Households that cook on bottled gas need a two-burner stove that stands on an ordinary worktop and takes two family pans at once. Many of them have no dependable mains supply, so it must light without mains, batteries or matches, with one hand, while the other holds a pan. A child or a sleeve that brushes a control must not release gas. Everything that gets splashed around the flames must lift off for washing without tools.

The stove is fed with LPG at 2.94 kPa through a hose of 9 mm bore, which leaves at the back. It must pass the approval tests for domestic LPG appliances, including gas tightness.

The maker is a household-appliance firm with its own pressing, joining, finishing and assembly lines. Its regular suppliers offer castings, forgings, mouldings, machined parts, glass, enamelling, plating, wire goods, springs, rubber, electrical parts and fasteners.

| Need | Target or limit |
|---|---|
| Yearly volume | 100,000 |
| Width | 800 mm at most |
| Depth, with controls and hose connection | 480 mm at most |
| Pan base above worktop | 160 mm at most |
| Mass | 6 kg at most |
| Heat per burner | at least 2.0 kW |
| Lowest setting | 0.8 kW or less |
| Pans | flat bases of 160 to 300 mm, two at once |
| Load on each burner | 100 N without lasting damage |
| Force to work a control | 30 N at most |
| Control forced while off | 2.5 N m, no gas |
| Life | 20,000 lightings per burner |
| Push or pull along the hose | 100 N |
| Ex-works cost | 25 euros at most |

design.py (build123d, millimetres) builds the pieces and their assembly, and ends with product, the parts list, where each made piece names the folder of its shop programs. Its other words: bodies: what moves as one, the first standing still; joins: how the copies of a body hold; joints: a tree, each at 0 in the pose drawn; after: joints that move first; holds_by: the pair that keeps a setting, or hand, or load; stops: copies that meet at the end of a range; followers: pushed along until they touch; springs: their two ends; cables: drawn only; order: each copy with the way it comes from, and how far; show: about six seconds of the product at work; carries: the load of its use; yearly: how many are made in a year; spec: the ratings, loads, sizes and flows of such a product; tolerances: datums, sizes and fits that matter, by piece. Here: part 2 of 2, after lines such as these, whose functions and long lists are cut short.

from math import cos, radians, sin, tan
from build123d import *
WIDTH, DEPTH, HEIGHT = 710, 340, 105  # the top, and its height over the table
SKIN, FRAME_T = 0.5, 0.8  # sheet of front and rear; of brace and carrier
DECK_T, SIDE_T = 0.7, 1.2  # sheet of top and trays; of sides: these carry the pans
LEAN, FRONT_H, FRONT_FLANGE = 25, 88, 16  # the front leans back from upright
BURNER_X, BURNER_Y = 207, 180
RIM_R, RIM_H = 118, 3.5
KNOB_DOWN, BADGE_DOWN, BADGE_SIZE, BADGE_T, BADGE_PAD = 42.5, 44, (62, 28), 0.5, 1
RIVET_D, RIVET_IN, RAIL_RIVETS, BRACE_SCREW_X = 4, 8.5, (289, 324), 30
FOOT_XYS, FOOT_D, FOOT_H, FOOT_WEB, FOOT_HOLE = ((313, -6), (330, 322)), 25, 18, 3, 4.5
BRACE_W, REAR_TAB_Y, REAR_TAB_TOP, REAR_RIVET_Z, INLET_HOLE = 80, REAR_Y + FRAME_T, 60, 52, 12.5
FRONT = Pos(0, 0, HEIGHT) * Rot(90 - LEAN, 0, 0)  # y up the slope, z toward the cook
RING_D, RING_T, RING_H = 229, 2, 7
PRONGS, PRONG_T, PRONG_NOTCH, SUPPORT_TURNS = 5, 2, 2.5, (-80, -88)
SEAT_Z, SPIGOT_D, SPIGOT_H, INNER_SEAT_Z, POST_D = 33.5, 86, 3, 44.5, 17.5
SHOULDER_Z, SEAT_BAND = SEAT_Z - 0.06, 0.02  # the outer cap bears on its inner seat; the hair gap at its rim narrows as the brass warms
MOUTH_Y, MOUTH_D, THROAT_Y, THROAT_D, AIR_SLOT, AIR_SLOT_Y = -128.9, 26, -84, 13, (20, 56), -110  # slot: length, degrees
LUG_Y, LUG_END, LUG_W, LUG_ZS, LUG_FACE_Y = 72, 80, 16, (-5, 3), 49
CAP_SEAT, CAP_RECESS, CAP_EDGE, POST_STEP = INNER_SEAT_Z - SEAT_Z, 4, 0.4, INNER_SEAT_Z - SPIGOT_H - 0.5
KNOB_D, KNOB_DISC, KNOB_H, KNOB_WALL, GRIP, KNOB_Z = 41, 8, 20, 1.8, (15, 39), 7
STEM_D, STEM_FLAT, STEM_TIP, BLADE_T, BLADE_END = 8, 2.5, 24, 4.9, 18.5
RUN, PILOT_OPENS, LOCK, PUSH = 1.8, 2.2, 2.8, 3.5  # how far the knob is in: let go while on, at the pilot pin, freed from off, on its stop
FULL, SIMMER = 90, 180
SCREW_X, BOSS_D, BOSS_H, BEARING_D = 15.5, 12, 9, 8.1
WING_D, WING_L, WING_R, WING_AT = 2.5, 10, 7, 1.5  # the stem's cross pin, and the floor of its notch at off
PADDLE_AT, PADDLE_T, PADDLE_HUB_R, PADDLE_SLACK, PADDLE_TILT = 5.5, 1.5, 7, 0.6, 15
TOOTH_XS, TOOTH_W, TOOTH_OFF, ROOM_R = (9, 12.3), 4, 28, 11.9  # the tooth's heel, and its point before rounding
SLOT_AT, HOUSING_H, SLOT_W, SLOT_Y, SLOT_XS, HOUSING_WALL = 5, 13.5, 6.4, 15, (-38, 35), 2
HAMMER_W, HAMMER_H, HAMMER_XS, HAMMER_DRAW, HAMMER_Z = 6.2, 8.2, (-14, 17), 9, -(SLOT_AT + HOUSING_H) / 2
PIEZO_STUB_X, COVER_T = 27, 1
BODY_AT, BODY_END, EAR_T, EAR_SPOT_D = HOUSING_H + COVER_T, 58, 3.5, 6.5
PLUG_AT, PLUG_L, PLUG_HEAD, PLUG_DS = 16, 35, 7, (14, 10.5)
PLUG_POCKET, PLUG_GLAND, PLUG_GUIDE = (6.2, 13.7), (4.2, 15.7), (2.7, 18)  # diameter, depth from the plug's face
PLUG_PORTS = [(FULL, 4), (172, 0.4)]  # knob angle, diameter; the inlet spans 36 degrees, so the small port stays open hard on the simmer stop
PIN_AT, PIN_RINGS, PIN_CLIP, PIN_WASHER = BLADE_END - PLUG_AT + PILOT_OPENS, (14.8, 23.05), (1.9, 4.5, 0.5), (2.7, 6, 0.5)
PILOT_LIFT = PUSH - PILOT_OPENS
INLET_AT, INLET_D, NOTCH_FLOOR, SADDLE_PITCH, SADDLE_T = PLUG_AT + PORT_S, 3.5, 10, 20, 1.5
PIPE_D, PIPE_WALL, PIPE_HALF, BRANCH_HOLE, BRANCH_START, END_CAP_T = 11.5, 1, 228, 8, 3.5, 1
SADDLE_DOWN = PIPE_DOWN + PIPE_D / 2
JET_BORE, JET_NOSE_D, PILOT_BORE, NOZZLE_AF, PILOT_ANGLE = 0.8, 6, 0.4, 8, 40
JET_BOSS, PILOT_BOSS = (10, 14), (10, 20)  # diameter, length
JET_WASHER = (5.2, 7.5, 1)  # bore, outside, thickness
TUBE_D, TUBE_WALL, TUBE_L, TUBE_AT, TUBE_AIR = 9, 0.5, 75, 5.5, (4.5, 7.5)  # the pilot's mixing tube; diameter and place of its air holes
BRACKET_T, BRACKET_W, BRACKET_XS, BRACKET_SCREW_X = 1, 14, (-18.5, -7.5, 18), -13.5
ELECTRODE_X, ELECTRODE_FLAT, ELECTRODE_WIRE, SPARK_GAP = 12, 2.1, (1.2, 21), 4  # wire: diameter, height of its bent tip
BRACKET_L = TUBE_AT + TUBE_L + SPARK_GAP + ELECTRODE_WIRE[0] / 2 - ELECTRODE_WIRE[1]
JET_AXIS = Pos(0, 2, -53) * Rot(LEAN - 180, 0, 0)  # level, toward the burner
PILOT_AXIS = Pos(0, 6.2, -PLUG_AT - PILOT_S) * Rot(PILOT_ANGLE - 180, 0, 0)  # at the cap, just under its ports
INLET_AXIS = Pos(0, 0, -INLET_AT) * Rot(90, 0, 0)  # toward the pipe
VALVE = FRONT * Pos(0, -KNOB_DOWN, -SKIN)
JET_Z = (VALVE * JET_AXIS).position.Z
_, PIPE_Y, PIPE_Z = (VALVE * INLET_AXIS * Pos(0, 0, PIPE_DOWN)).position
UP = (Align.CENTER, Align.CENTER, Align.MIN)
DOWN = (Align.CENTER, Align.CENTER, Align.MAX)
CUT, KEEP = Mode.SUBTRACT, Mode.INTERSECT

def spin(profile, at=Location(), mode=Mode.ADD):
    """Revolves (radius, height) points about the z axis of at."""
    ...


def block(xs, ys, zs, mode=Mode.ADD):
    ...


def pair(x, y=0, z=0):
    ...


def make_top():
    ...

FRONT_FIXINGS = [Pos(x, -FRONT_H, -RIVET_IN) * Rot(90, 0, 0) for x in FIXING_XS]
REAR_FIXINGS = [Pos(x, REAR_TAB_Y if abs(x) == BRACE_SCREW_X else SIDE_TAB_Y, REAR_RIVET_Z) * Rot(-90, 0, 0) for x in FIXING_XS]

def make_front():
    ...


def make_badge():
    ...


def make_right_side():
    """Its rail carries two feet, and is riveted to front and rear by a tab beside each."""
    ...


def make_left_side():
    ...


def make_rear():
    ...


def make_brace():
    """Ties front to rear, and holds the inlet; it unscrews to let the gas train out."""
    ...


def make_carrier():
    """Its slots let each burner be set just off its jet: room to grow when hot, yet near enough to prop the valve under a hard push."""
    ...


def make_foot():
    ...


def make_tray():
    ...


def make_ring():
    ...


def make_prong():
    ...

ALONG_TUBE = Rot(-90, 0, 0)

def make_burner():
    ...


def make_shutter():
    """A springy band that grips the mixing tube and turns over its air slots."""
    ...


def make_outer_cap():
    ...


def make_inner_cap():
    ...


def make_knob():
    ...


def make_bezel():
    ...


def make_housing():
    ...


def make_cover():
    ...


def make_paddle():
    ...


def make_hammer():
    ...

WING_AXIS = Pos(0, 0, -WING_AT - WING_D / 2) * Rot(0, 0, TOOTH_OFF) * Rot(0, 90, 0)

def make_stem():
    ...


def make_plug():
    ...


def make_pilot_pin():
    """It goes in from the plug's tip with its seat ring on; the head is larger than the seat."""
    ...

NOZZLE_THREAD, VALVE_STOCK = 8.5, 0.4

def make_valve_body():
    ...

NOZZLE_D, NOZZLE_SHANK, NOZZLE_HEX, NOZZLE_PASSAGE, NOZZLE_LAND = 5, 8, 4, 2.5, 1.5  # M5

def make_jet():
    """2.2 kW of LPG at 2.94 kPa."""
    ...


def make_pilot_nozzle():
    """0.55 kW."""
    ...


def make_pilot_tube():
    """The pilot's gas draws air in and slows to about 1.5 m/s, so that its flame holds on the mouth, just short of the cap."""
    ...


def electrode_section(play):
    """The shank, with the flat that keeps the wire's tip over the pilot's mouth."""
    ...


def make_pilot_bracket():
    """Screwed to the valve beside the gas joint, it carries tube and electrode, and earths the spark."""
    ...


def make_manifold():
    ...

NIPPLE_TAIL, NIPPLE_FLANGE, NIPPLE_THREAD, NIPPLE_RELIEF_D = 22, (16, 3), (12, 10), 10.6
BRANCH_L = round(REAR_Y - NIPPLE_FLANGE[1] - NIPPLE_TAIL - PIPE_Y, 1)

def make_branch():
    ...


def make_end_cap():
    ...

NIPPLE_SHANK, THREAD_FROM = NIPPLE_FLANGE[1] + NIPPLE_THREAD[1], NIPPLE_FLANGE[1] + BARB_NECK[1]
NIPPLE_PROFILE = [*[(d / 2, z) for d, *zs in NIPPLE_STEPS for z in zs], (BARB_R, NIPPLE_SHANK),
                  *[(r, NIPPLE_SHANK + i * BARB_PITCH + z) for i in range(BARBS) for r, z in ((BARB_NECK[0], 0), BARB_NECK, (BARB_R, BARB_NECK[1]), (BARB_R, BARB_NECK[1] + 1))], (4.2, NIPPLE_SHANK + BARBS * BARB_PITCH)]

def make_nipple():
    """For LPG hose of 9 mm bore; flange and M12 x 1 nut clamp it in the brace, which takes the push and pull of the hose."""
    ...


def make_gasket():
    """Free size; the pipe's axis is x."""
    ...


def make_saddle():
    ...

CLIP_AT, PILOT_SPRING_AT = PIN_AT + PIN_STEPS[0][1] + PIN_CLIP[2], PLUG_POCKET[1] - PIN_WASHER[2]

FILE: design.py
# Springs: wire, outer diameter, active coils, free length, fitted length
STEM_SPRING = (0.8, 10.5, 2.5, 13, PLUG_AT - PADDLE_AT - PADDLE_T)
PILOT_SPRING = (0.5, 4.2, 6, 10, PILOT_SPRING_AT - CLIP_AT)
HAMMER_SPRING = (0.8, 6, 13, 26.5, HAMMER_XS[0] - SLOT_XS[0])

def coil(wire, outer, coils, free, fitted):
    with BuildPart() as spring:
        Cylinder(outer / 2, fitted, align=UP)
        Hole(outer / 2 - wire)
    return spring.part


def make_stem_spring():
    return coil(*STEM_SPRING)


def make_pilot_spring():
    return coil(*PILOT_SPRING)


def make_hammer_spring():
    return coil(*HAMMER_SPRING)


# ---- Bought parts, drawn by their outer sizes

def make_piezo():
    with BuildPart() as piezo:
        block((HAMMER_XS[1] + 2, SLOT_XS[1]), (-HAMMER_W / 2, HAMMER_W / 2), (0, HOUSING_H - SLOT_AT))
        with Locations((HAMMER_XS[1], 0, HOUSING_H + HAMMER_Z)):
            Cylinder(2, 2, rotation=(0, 90, 0), align=UP)
        with Locations((PIEZO_STUB_X, 0)):
            Cylinder(2.15, 6, align=DOWN)
    return piezo.part


def make_electrode():
    r, z = ELECTRODE_WIRE[0] / 2, ELECTRODE_WIRE[1]
    with BuildPart() as electrode:
        extrude(electrode_section(0), 5, dir=(0, 0, -1))
        spin([(0, -9), (2, -9), (2, 0), (4, 0), (4, 2), (2.4, 2), (2.4, 15), (r, 15), (r, z + 1), (0, z + 1)])
        with Locations(Pos(0, 0, z) * Rot(0, -90, 0)):
            Cylinder(r, ELECTRODE_X - TUBE_D / 2 + 1.5, align=UP)
    return electrode.part


def screw(d, length, head_d, head_h):
    tip = 0.12 * d
    with BuildPart() as part:
        spin([(0, -length), (d / 2 - tip, -length), (d / 2, tip - length), (d / 2, 0), (head_d / 2, 0), (head_d / 2, 0.45 * head_h), (0.3 * head_d, head_h), (0, head_h)])
        for turn in (0, 90):
            with Locations(Pos(0, 0, head_h) * Rot(0, 0, turn)):
                Box(d, 0.2 * d, head_h, mode=CUT)
    return part.part


def make_rivet():
    grip = SKIN + SIDE_T
    with BuildPart() as part:
        with BuildSketch(Plane.XZ):
            with BuildLine():
                RadiusArc((0, 2.4), (3.5, 0), 3.75)
                Polyline((3.5, 0), (RIVET_D / 2, 0), (RIVET_D / 2, -grip), (3.5, -grip))
                RadiusArc((3.5, -grip), (0, -grip - 2.4), 3.75)
                Line((0, -grip - 2.4), (0, 2.4))
            make_face()
        revolve(axis=Axis.Z)
    return part.part


def nut(d, flats, height):
    with BuildPart() as part:
        with BuildSketch():
            RegularPolygon(flats / 2, 6, major_radius=False)
            Circle(d / 2, mode=CUT)
        extrude(amount=height)
    return part.part


def washer(bore, outside, t):
    with BuildPart() as part:
        Cylinder(outside / 2, t, align=UP)
        Hole(bore / 2)
    return part.part


def o_ring(bore, cord):
    with BuildPart() as ring:
        Torus((bore + cord) / 2, cord / 2)
    return ring.part


def make_clip():
    groove, outside, t = PIN_CLIP
    with BuildPart() as clip:
        add(washer(groove, outside, t))
        block((-outside, 0), (-0.43 * groove, 0.43 * groove), (0, t), CUT)
    return clip.part


def make_wing():
    with BuildPart() as wing:
        Cylinder(WING_D / 2, WING_L, align=UP)
        chamfer(wing.edges().filter_by(GeomType.CIRCLE), 0.25)
    return wing.part


VALVES = [at * VALVE for at in pair(BURNER_X)]
PLUGS = [at * Pos(0, 0, -PLUG_AT) for at in VALVES]
JETS = [at * JET_AXIS * Pos(0, 0, JET_BOSS[1]) for at in VALVES]
PILOTS = [at * PILOT_AXIS * Pos(0, 0, PILOT_BOSS[1]) for at in VALVES]
SADDLES = [at * INLET_AXIS * Pos(0, 0, SADDLE_DOWN) for at in VALVES]
BURNERS = pair(BURNER_X, BURNER_Y, JET_Z)
TRAYS = pair(BURNER_X, BURNER_Y, HEIGHT + RIM_H)
FEET = [at for x, y in FOOT_XYS for at in pair(x, y)]
PIPE = Pos(0, PIPE_Y, PIPE_Z)
NIPPLE = PIPE * Pos(0, BRANCH_L + NIPPLE_TAIL) * ALONG_TUBE
PADDLES = [at * Pos(0, 0, -PADDLE_AT - PADDLE_T) * Rot(0, 0, TOOTH_OFF) for at in VALVES]
ELECTRODES = [at * Pos(ELECTRODE_X, 0, BRACKET_L) for at in PILOTS]

if __name__ == "__main__":
    badge, foot, tray, ring, prong = make_badge(), make_foot(), make_tray(), make_ring(), make_prong()
    burner, shutter, outer_cap, inner_cap = make_burner(), make_shutter(), make_outer_cap(), make_inner_cap()
    knob, bezel, housing, cover, paddle, hammer = make_knob(), make_bezel(), make_housing(), make_cover(), make_paddle(), make_hammer()
    stem, plug, pin, body, jet = make_stem(), make_plug(), make_pilot_pin(), make_valve_body(), make_jet()
    pilot_nozzle, bracket, gasket, saddle, end_cap = make_pilot_nozzle(), make_pilot_bracket(), make_gasket(), make_saddle(), make_end_cap()
    stem_spring, pilot_spring, hammer_spring = make_stem_spring(), make_pilot_spring(), make_hammer_spring()
    piezo, electrode, rivet, pilot_tube, wing, clip = make_piezo(), make_electrode(), make_rivet(), make_pilot_tube(), make_wing(), make_clip()
    gland_ring, seat_ring, gland_washer, jet_washer = o_ring(2.5, 1), o_ring(2, 1.5), washer(*PIN_WASHER), washer(*JET_WASHER)
    m3x6, m3x8, m3x10 = (screw(3, length, 5.6, 2.4) for length in (6, 8, 10))
    m4x10, m5x8, tapping, m4_nut, m5_nut = screw(4, 10, 8, 3.1), screw(5, 8, 9.5, 3.7), screw(3.5, 9.5, 6.6, 2.9), nut(4, 7, 5), nut(5, 8, 2.5)
    flip = Rot(180, 0, 0)
    assembly = Compound(children=[
        Pos(0, 0, HEIGHT) * make_top(),  # Top-1
        FRONT * make_front(),  # Front-1
        FRONT * Pos(0, -BADGE_DOWN, BADGE_PAD) * badge,  # Badge-1
        Pos() * make_left_side(),  # Left side-1
        Pos() * make_right_side(),  # Right side-1
        Pos() * make_rear(),  # Rear-1
        Pos() * make_brace(),  # Brace-1
        Pos(0, BURNER_Y + LUG_Y, JET_Z + LUG_ZS[1]) * make_carrier(),  # Carrier-1
        *[FRONT * at * rivet for at in FRONT_FIXINGS[2:]],  # Front rivet
        *[at * rivet for at in REAR_FIXINGS[2:]],  # Rear rivet
        *[at * tapping for at in (*[FRONT * at for at in FRONT_FIXINGS[:2]], *REAR_FIXINGS[:2])],  # Brace screw
        *[at * foot for at in FEET],  # Foot
        *[at * Pos(0, 0, FOOT_H - FOOT_WEB) * flip * m4x10 for at in FEET],  # Foot screw
        *[at * Pos(0, 0, FOOT_H + SIDE_T) * m4_nut for at in FEET],  # Foot nut
        *[at * tray for at in TRAYS],  # Drip tray
        *[at * Pos(0, 0, DECK_T) * ring for at in TRAYS],  # Support ring
        *[at * Rot(0, 0, turn + 360 * i / PRONGS) * Pos(0, PRONG_T / 2, DECK_T + RING_H) * Rot(90, 0, 0) * prong for at, turn in zip(TRAYS, SUPPORT_TURNS) for i in range(PRONGS)],  # Prong
        *[at * burner for at in BURNERS],  # Burner body
        *[at * Pos(0, AIR_SLOT_Y) * ALONG_TUBE * shutter for at in BURNERS],  # Air shutter
        *[at * Pos(0, LUG_Y, LUG_ZS[1] + FRAME_T) * m5x8 for at in BURNERS],  # Burner screw
        *[at * Pos(0, 0, SEAT_Z) * outer_cap for at in BURNERS],  # Outer cap
        *[at * Pos(0, 0, INNER_SEAT_Z - SPIGOT_H) * inner_cap for at in BURNERS],  # Inner cap
        *[at * Pos(0, 0, KNOB_Z) * knob for at in VALVES],  # Knob
        *[at * Pos(0, 0, SKIN) * bezel for at in VALVES],  # Bezel
        *[at * hole * m3x6 for at in VALVES for hole in pair(SCREW_X, 0, SKIN)],  # Panel screw
        *[at * housing for at in VALVES],  # Igniter housing
        *[at * Pos(0, 0, -BODY_AT) * cover for at in VALVES],  # Igniter cover
        *[at * stem for at in VALVES],  # Stem
        *[at * WING_AXIS * Pos(0, 0, WING_R - WING_L) * wing for at in VALVES],  # Cross pin

        *[at * paddle for at in PADDLES],  # Paddle
        *[at * stem_spring for at in PLUGS],  # Stem spring
        *[at * Pos(0, SLOT_Y + HAMMER_W / 2, HAMMER_Z) * Rot(90, 0, 0) * hammer for at in VALVES],  # Hammer
        *[at * Pos(SLOT_XS[0], SLOT_Y, HAMMER_Z) * Rot(0, 90, 0) * hammer_spring for at in VALVES],  # Hammer spring
        *[at * Pos(0, SLOT_Y, -HOUSING_H) * piezo for at in VALVES],  # Piezo cartridge
        *[at * body for at in VALVES],  # Valve body
        *[at * hole * flip * m3x10 for at in VALVES for hole in pair(SCREW_X, 0, -BODY_AT - EAR_T)],  # Valve screw
        *[at * plug for at in PLUGS],  # Plug
        *[at * Pos(0, 0, -PIN_AT) * pin for at in PLUGS],  # Pilot pin
        *[at * Pos(0, 0, -CLIP_AT) * Rot(0, 0, TOOTH_OFF) * clip for at in PLUGS],  # Pin clip
        *[at * Pos(0, 0, -PILOT_SPRING_AT) * pilot_spring for at in PLUGS],  # Pilot spring
        *[at * Pos(0, 0, -PLUG_POCKET[1]) * gland_washer for at in PLUGS],  # Gland washer
        *[at * Pos(0, 0, -PIN_RINGS[0]) * gland_ring for at in PLUGS],  # Gland ring
        *[at * Pos(0, 0, -PIN_RINGS[1]) * seat_ring for at in PLUGS],  # Seat ring
        *[at * jet_washer for at in JETS + PILOTS],  # Jet washer
        *[at * Pos(0, 0, JET_WASHER[2]) * jet for at in JETS],  # Jet
        *[at * Pos(0, 0, JET_WASHER[2]) * pilot_nozzle for at in PILOTS],  # Pilot nozzle
        *[at * bracket for at in PILOTS],  # Pilot bracket
        *[at * Pos(0, 0, TUBE_AT) * pilot_tube for at in PILOTS],  # Pilot tube
        *[at * Pos(BRACKET_SCREW_X, 0, BRACKET_T) * m3x6 for at in PILOTS],  # Bracket screw
        *[at * electrode for at in ELECTRODES],  # Electrode
        *[at * Pos(0, 0, -BRACKET_T) * flip * m5_nut for at in ELECTRODES],  # Electrode nut

        PIPE * make_manifold(),  # Manifold-1
        PIPE * Plane.YZ.location * make_branch(),  # Branch pipe-1
        *[PIPE * Rot(0, 90 * s, 0) * Pos(0, 0, PIPE_HALF) * end_cap for s in (-1, 1)],  # End cap
        NIPPLE * make_nipple(),  # Hose nipple-1
        Pos(0, REAR_TAB_Y, PIPE_Z) * ALONG_TUBE * nut(12, 18, 6),  # Inlet nut-1
        *[PIPE * at * Rot(-LEAN, 0, 0) * gasket for at in pair(BURNER_X)],  # Gasket
        *[at * saddle for at in SADDLES],  # Saddle
        *[at * Pos(0, s * SADDLE_PITCH / 2, SADDLE_T) * m3x8 for at in SADDLES for s in (-1, 1)],  # Saddle screw
    ])


def spot(at, *offset):
    return list((at * Pos(*offset)).position)


def way(at, *direction):
    return list((at * Pos(*direction)).position - at.position)


def copies(name, *numbers):
    return [f"{name}-{n}" for n in numbers]


def put(names, direction=(0, 0, 1), travel=30):
    return {"put": [names] if isinstance(names, str) else names, "from": list(direction), "travel": travel}


def made(material, finish, *names, **more):
    return {name: {"folder": name.lower().replace(" ", "_"), "material": material, "finish": finish, **more} for name in names}


def thread(male, d, pitch, at, length):
    return {"male": male, "d": d, "pitch": pitch, "from": spot(at, 0, 0, 0), "to": spot(at, 0, 0, -length)}


def flow(side, nozzle_at, bore, opened, shut):
    """opened and shut: the turn, the push and, if it is lifted, the pilot pin."""
    joints = [f"{side} {name}" for name in ("turn", "push", "pilot")]
    return {"of": "LPG", "bar": 0.03, "in": INLET, "out": spot(nozzle_at, 0, 0, 8), "open": dict(zip(joints, opened)), "shut": dict(zip(joints, shut)), "bore": bore}


OUT, IN = way(VALVE, 0, 0, 1), way(VALVE, 0, 0, -1)
PILOT_WAY, PIPE_WAY, BELOW = way(PILOTS[0], 0, 0, 1), way(SADDLES[0], 0, 0, 1), (0, 0, -1)
SIDES = list(enumerate(("left", "right"), 1))


def valve_steps(n):
    across = way(PADDLES[0], 1, 0, 0)
    pin = [put(f"Pilot pin-{n}"), put(f"Seat ring-{n}", OUT)]
    plug = [put(f"Plug-{n}"), {"group": f"pin {n}", "steps": pin}, put(f"@pin {n}", IN, 35),
            *[put(f"{name}-{n}", OUT) for name in ("Gland ring", "Gland washer", "Pilot spring")], put(f"Pin clip-{n}", across, 12)]
    stem = [put(f"Stem-{n}"), put(f"Cross pin-{n}", across, 12)]
    igniter = ("Paddle", "Piezo cartridge", "Hammer", "Hammer spring", "Igniter cover", "Stem spring")
    torch = [put(f"Pilot bracket-{n}"), put(f"Pilot tube-{n}", PILOT_WAY, 80), put(f"Electrode-{n}", PILOT_WAY), put(f"Electrode nut-{n}", [-v for v in PILOT_WAY], 10)]
    return [put(f"Igniter housing-{n}"), {"group": f"stem {n}", "steps": stem}, put(f"@stem {n}", IN, 45), *[put(f"{name}-{n}", IN, 45) for name in igniter],
            {"group": f"plug {n}", "steps": plug}, put(f"@plug {n}", IN), put(f"Valve body-{n}", IN, 45), put(copies("Valve screw", 2 * n - 1, 2 * n), IN),
            *[put(f"{name}-{n}", (0, 1, 0)) for name in ("Jet washer", "Jet")], put(f"Jet washer-{n + 2}", PILOT_WAY), put(f"Pilot nozzle-{n}", PILOT_WAY),
            {"group": f"torch {n}", "steps": torch}, put(f"@torch {n}", PILOT_WAY), put(f"Bracket screw-{n}", PILOT_WAY)]


def burner_steps(n):
    return [put(f"Burner body-{n}"), put(f"Air shutter-{n}", (0, -1, 0), 35)]


def support_steps(n):
    return [put(f"Support ring-{n}"), put(copies("Prong", *range(PRONGS * (n - 1) + 1, PRONGS * n + 1)))]


GAS_TRAIN = [put("Manifold-1"), put("Branch pipe-1", (0, 1, 0)), put("End cap-1", (-1, 0, 0)), put("End cap-2", (1, 0, 0)), put("Hose nipple-1", (0, 1, 0)),
             put(copies("Gasket", 1, 2), [-v for v in PIPE_WAY]),
             *[step for n in (1, 2) for step in ({"group": f"valve {n}", "steps": valve_steps(n)}, put(f"@valve {n}", [-v for v in PIPE_WAY]))],
             put(copies("Saddle", 1, 2), PIPE_WAY), put(copies("Saddle screw", 1, 2, 3, 4), PIPE_WAY)]
INLET = spot(NIPPLE, 0, 0, NIPPLE_PROFILE[-1][1] - 2)

product = {
    "name": "Two-burner tabletop gas stove",
    "yearly": 100000,
    "pieces": {
        **made("stainless steel 430", "stainless steel", "Top", "Front", "Left side", "Right side", "Rear", "Drip tray", "Pilot bracket"),
        **made("galvanised steel DX51D", "zinc steel", "Brace", "Carrier", "Igniter cover", "Saddle"),
        **made("mild steel S235", "chrome", "Support ring"),
        **made("steel DC01", "chrome", "Prong"),
        **made("mild steel S235", "zinc steel", "Manifold", "Branch pipe"),
        **made("mild steel S235", "zinc steel", "Hose nipple", threads=[thread(True, 12, 1, Pos(0, 0, NIPPLE_SHANK), NIPPLE_THREAD[1])]),
        **made("steel DC01", "zinc steel", "End cap"),
        **made("aluminium A356", "#3a3630 paint", "Burner body"),  # heat-resistant silicone paint
        **made("brass CC754S", "brass", "Outer cap"),
        **made("brass C360", "brass", "Inner cap", "Plug", "Stem", "Pilot pin"),
        **made("brass C360", "brass", "Jet", "Pilot nozzle", threads=[thread(True, NOZZLE_D, 0.8, Pos(), NOZZLE_SHANK)]),
        **made("aluminium A380", "aluminium", "Igniter housing"),
        **made("aluminium A380", "aluminium", "Valve body", threads=[
            thread(False, NOZZLE_D, 0.8, axis * Pos(0, 0, boss[1]), NOZZLE_THREAD) for axis, boss in ((JET_AXIS, JET_BOSS), (PILOT_AXIS, PILOT_BOSS))]),
        **made("steel DC01", "blackened steel", "Paddle"),
        **made("sintered steel", "blackened steel", "Hammer"),
        **made("stainless spring steel 301", "stainless steel", "Air shutter", flexible=True),
        **made("stainless steel 304", "stainless steel", "Stem spring", "Pilot spring", "Hammer spring", "Pilot tube"),
        **made("ABS", "black plastic", "Knob", "Bezel"),
        **made("rubber NBR", "black rubber", "Foot", "Gasket"),
        **made("PET", "#e02620 plastic", "Badge"),
        "Piezo cartridge": {"bought": "piezo impact cartridge 15 kV, case earthed, with lead", "finish": "white plastic", "material": "PBT-GF30", "grams": 3},
        "Electrode": {"bought": "spark electrode M5 with a flat, alumina insulator", "finish": "white", "material": "ceramic", "grams": 3, "threads": [thread(True, 5, 0.8, Pos(), 5)]},
        "Jet washer": {"bought": "sealing washer DIN 7603 A 5 x 7.5", "finish": "copper", "material": "copper"},
        "Electrode nut": {"bought": "ISO4035 M5"},
        "Gland ring": {"bought": "ORING 2.5x1", "material": "rubber NBR"},  # greased
        "Seat ring": {"bought": "ORING 2x1.5", "material": "rubber NBR"},
        "Gland washer": {"bought": "ISO7089 M2.5"},
        "Pin clip": {"bought": "DIN6799 1.9"},
        "Cross pin": {"bought": "ISO2338 2.5x10"},
        "Panel screw": {"bought": "ISO7045 M3x6"},
        "Bracket screw": {"bought": "ISO7045 M3x6"},
        "Brace screw": {"bought": "TAPPING 3.5x9.5"},
        "Saddle screw": {"bought": "ISO7045 M3x8"},
        "Valve screw": {"bought": "ISO7045 M3x10"},
        "Burner screw": {"bought": "ISO7045 M5x8"},
        "Foot screw": {"bought": "ISO7045 M4x10"},
        "Foot nut": {"bought": "ISO10511 M4"},  # self-locking, as the screw bears on rubber
        "Inlet nut": {"bought": "ISO4035 M12x1"},
        "Front rivet": {"bought": "RIVET 4x1.7"},
        "Rear rivet": {"bought": "RIVET 4x1.7"},
    },
    "bodies": {"frame": [], **{f"{side} {body}": [f"{name}-{n}" for name in names] for n, side in SIDES for body, names in (
        ("plug", ["Plug", "Gland ring", "Gland washer"]), ("knob", ["Knob", "Stem", "Cross pin"]), ("paddle", ["Paddle"]),
        ("pin", ["Pilot pin", "Pin clip", "Seat ring"]), ("hammer", ["Hammer"]), ("shutter", ["Air shutter"]))}},
    "joins": [
        *[[f"{name}-1", "Top-1", "weld"] for name in ("Front", "Left side", "Right side", "Rear")],  # spot welds
        *[[f"{name}-1", f"{side}-1", "weld"] for name in ("Front", "Rear", "Carrier") for side in ("Left side", "Right side")],  # spot welds
        *[[name, "Manifold-1", "weld"] for name in ("Branch pipe-1", "End cap-1", "End cap-2")],  # TIG, gas tight
        ["Hose nipple-1", "Branch pipe-1", "solder"],  # torch brazed
        *[[f"Prong-{i + 1}", f"Support ring-{i // PRONGS + 1}", "weld"] for i in range(2 * PRONGS)],  # TIG tacks
        ["Badge-1", "Front-1", "glue"],
        *[join for n in (1, 2) for join in (
            [f"Knob-{n}", f"Stem-{n}", "press"],  # pushed on the knurl, driven by the flat; it pulls off for cleaning
            [f"Cross pin-{n}", f"Stem-{n}", "press"], [f"Bezel-{n}", "Front-1", "snap"], [f"Pin clip-{n}", f"Pilot pin-{n}", "snap"],
            [f"Pilot tube-{n}", f"Pilot bracket-{n}", "weld"],  # TIG tacks
            [f"Drip tray-{n}", "Top-1", "rests"], [f"Support ring-{n}", f"Drip tray-{n}", "rests"],
            [f"Outer cap-{n}", f"Burner body-{n}", "rests"], [f"Inner cap-{n}", f"Burner body-{n}", "rests"])],
    ],
    "joints": [joint for (n, side), at, paddle_at, burner_at in zip(SIDES, VALVES, PADDLES, BURNERS) for joint in (
        {"name": f"{side} turn", "type": "hinge", "on": "frame", "moves": f"{side} plug", "at": spot(at, 0, 0, 0), "axis": OUT, "range": [0, SIMMER],
         "after": {f"{side} push": PUSH},
         "holds_by": [f"Plug-{n}", f"Valve body-{n}"]},
        {"name": f"{side} push", "type": "slide", "on": f"{side} plug", "moves": f"{side} knob", "at": spot(at, 0, 0, 0), "axis": IN, "range": [0, PUSH]},
        {"name": f"{side} ride", "type": "hinge", "on": f"{side} knob", "moves": f"{side} paddle", "at": spot(paddle_at, -3, 0, -1), "axis": way(paddle_at, 0, 1, 0),
         "range": [0, PADDLE_TILT], "after": {f"{side} push": RUN}},  # it rocks on the stem's shoulder, against the stem spring
        {"name": f"{side} pilot", "type": "slide", "on": f"{side} plug", "moves": f"{side} pin", "at": spot(at, 0, 0, 0), "axis": IN, "range": [0, PILOT_LIFT]},
        {"name": f"{side} strike", "type": "slide", "on": "frame", "moves": f"{side} hammer", "at": spot(at, 0, SLOT_Y, HAMMER_Z), "axis": [-1, 0, 0], "range": [0, HAMMER_DRAW]},
        {"name": f"{side} air", "type": "hinge", "on": "frame", "moves": f"{side} shutter", "at": spot(burner_at, 0, AIR_SLOT_Y, 0), "axis": [0, 1, 0],
         "holds_by": [f"Air shutter-{n}", f"Burner body-{n}"]})],  # the band is curled tighter than the tube
    "stops": [stop for n, side in SIDES for stop in (
        {"joint": f"{side} turn", "at": 0, "between": [f"Paddle-{n}", f"Igniter housing-{n}"]},
        {"joint": f"{side} turn", "at": SIMMER, "between": [f"Paddle-{n}", f"Igniter housing-{n}"]},
        {"joint": f"{side} push", "at": 0, "between": [f"Cross pin-{n}", f"Igniter housing-{n}"]},
        {"joint": f"{side} push", "at": PUSH, "between": [f"Knob-{n}", f"Igniter housing-{n}"]},
        *[{"joint": f"{side} ride", "at": tilt, "between": [f"Paddle-{n}", f"Stem-{n}"]} for tilt in (0, PADDLE_TILT)],
        {"joint": f"{side} strike", "at": 0, "between": [f"Hammer-{n}", f"Piezo cartridge-{n}"]},
        {"joint": f"{side} strike", "at": HAMMER_DRAW, "between": [f"Hammer-{n}", f"Igniter housing-{n}"]})],  # the tooth lets go 1.5 mm short of this
    "followers": [follower for n, side in SIDES for follower in (
        {"joint": f"{side} strike", "between": [f"Hammer-{n}", f"Paddle-{n}"], "toward": -1},
        {"joint": f"{side} ride", "between": [f"Paddle-{n}", f"Hammer-{n}"], "toward": -1},
        {"joint": f"{side} pilot", "between": [f"Pilot pin-{n}", f"Stem-{n}"], "toward": -1})],
    "springs": [spring for (n, side), at, plug_at in zip(SIDES, VALVES, PLUGS) for spring in (
        {"copy": f"Stem spring-{n}", "from": [f"{side} plug", spot(plug_at, 0, 0, 0)], "to": [f"{side} paddle", spot(plug_at, 0, 0, STEM_SPRING[4])]},
        {"copy": f"Pilot spring-{n}", "from": [f"{side} plug", spot(plug_at, 0, 0, -PILOT_SPRING_AT)], "to": [f"{side} pin", spot(plug_at, 0, 0, -CLIP_AT)]},
        {"copy": f"Hammer spring-{n}", "from": ["frame", spot(at, SLOT_XS[0], SLOT_Y, HAMMER_Z)], "to": [f"{side} hammer", spot(at, HAMMER_XS[0], SLOT_Y, HAMMER_Z)]})],
    "cables": [{"d": 2.5, "finish": "white silicone", "through": [
        ["frame", spot(at, PIEZO_STUB_X, SLOT_Y, -HOUSING_H - 6), IN], ["frame", spot(electrode_at, 0, 0, -9), PILOT_WAY]]} for at, electrode_at in zip(VALVES, ELECTRODES)],
    "order": [
        put("Top-1"), put("Rear-1", BELOW), put(["Left side-1", "Right side-1"], BELOW, 100), put("Carrier-1", (0, -1, 0), 300),
        {"put": ["Front-1"], "path": [way(FRONT, 0, -6, 0), [0, -40, 0]]}, put(copies("Front rivet", 1, 2, 3, 4), way(FRONT, 0, -1, 0)), put(copies("Rear rivet", 1, 2, 3, 4), (0, 1, 0)),
        {"group": "gas train", "steps": GAS_TRAIN}, {"put": ["@gas train"], "path": [way(VALVE, 0, 0, -STEM_TIP - 3), [0, 0, -80]]},
        put(copies("Panel screw", 1, 2, 3, 4), OUT), put(copies("Bezel", 1, 2), OUT),
        {"put": ["Brace-1"], "path": [[0, 40, 0], [0, 0, -50]]}, put(copies("Brace screw", 1, 2), way(FRONT, 0, -1, 0)), put(copies("Brace screw", 3, 4), (0, 1, 0)),
        put("Inlet nut-1", (0, 1, 0), 40),
        *[step for n in (1, 2) for step in ({"group": f"burner {n}", "steps": burner_steps(n)}, {"put": [f"@burner {n}"], "path": [[0, 7.5, 0], [0, 0, -90]]})],
        put(copies("Burner screw", 1, 2)), put(copies("Foot", 1, 2, 3, 4), BELOW), put(copies("Foot screw", 1, 2, 3, 4), BELOW),
        *[{"put": copies("Foot nut", n, n + 2), "path": [[0, 0, 8], [s * 65, 0, 0], [0, 0, -40]]} for n, s in ((1, 1), (2, -1))],
        put(copies("Outer cap", 1, 2)), put(copies("Inner cap", 1, 2)), put(copies("Drip tray", 1, 2)),
        *[step for n in (1, 2) for step in ({"group": f"support {n}", "steps": support_steps(n)}, put(f"@support {n}"))],
        put(copies("Knob", 1, 2), OUT), put("Badge-1", OUT),
    ],
    "show": [{"move": {f"{side} {joint}": to for _, side in SIDES}, "seconds": seconds} for joint, to, seconds in (
        ("push", PUSH, 0.6), ("turn", FULL, 1.5), ("push", RUN, 0.4), ("turn", SIMMER, 1.1), ("turn", FULL, 0.8), ("push", LOCK, 0.3), ("turn", 0, 1.2), ("push", 0, 0.4))],
    "carries": [{"on": copies("Prong", *range(first, first + PRONGS)), "newtons": 100} for first in (1, PRONGS + 1)],
    "tolerances": {  # each piece's two seats are finished in one set-up
        "Burner body": {"datums": [[0, 31, INNER_SEAT_Z]], "features": [{"at": [0, SPIGOT_D / 2 + 1, SHOULDER_Z], "place": SEAT_BAND}]},
        "Outer cap": {"datums": [[0, 31, CAP_SEAT]], "features": [{"at": [0, SPIGOT_D / 2 + 1, 0], "place": SEAT_BAND}]},
    },
    "spec": {
        "size": [WIDTH, None, None],
        "hot": {f"{name}-{n}": degrees for n in (1, 2) for name, degrees in (("Outer cap", 300), ("Inner cap", 300), ("Burner body", 200))},
        "loads": [{"joint": "right turn", "newton_metres": 2.5}, {"on": "Hose nipple-1", "newtons": 100, "way": [0, -1, 0], "at": INLET}],
        "flows": [flow(side, *case) for (n, side), jet_at, pilot_at in zip(SIDES, JETS, PILOTS) for case in (
            (jet_at, JET_BORE, (FULL, RUN), (0,)), (jet_at, PLUG_PORTS[-1][1], (SIMMER, RUN), (0,)),
            (pilot_at, PILOT_BORE, (FULL, PUSH, PILOT_LIFT), (FULL, RUN)))],
    },
}
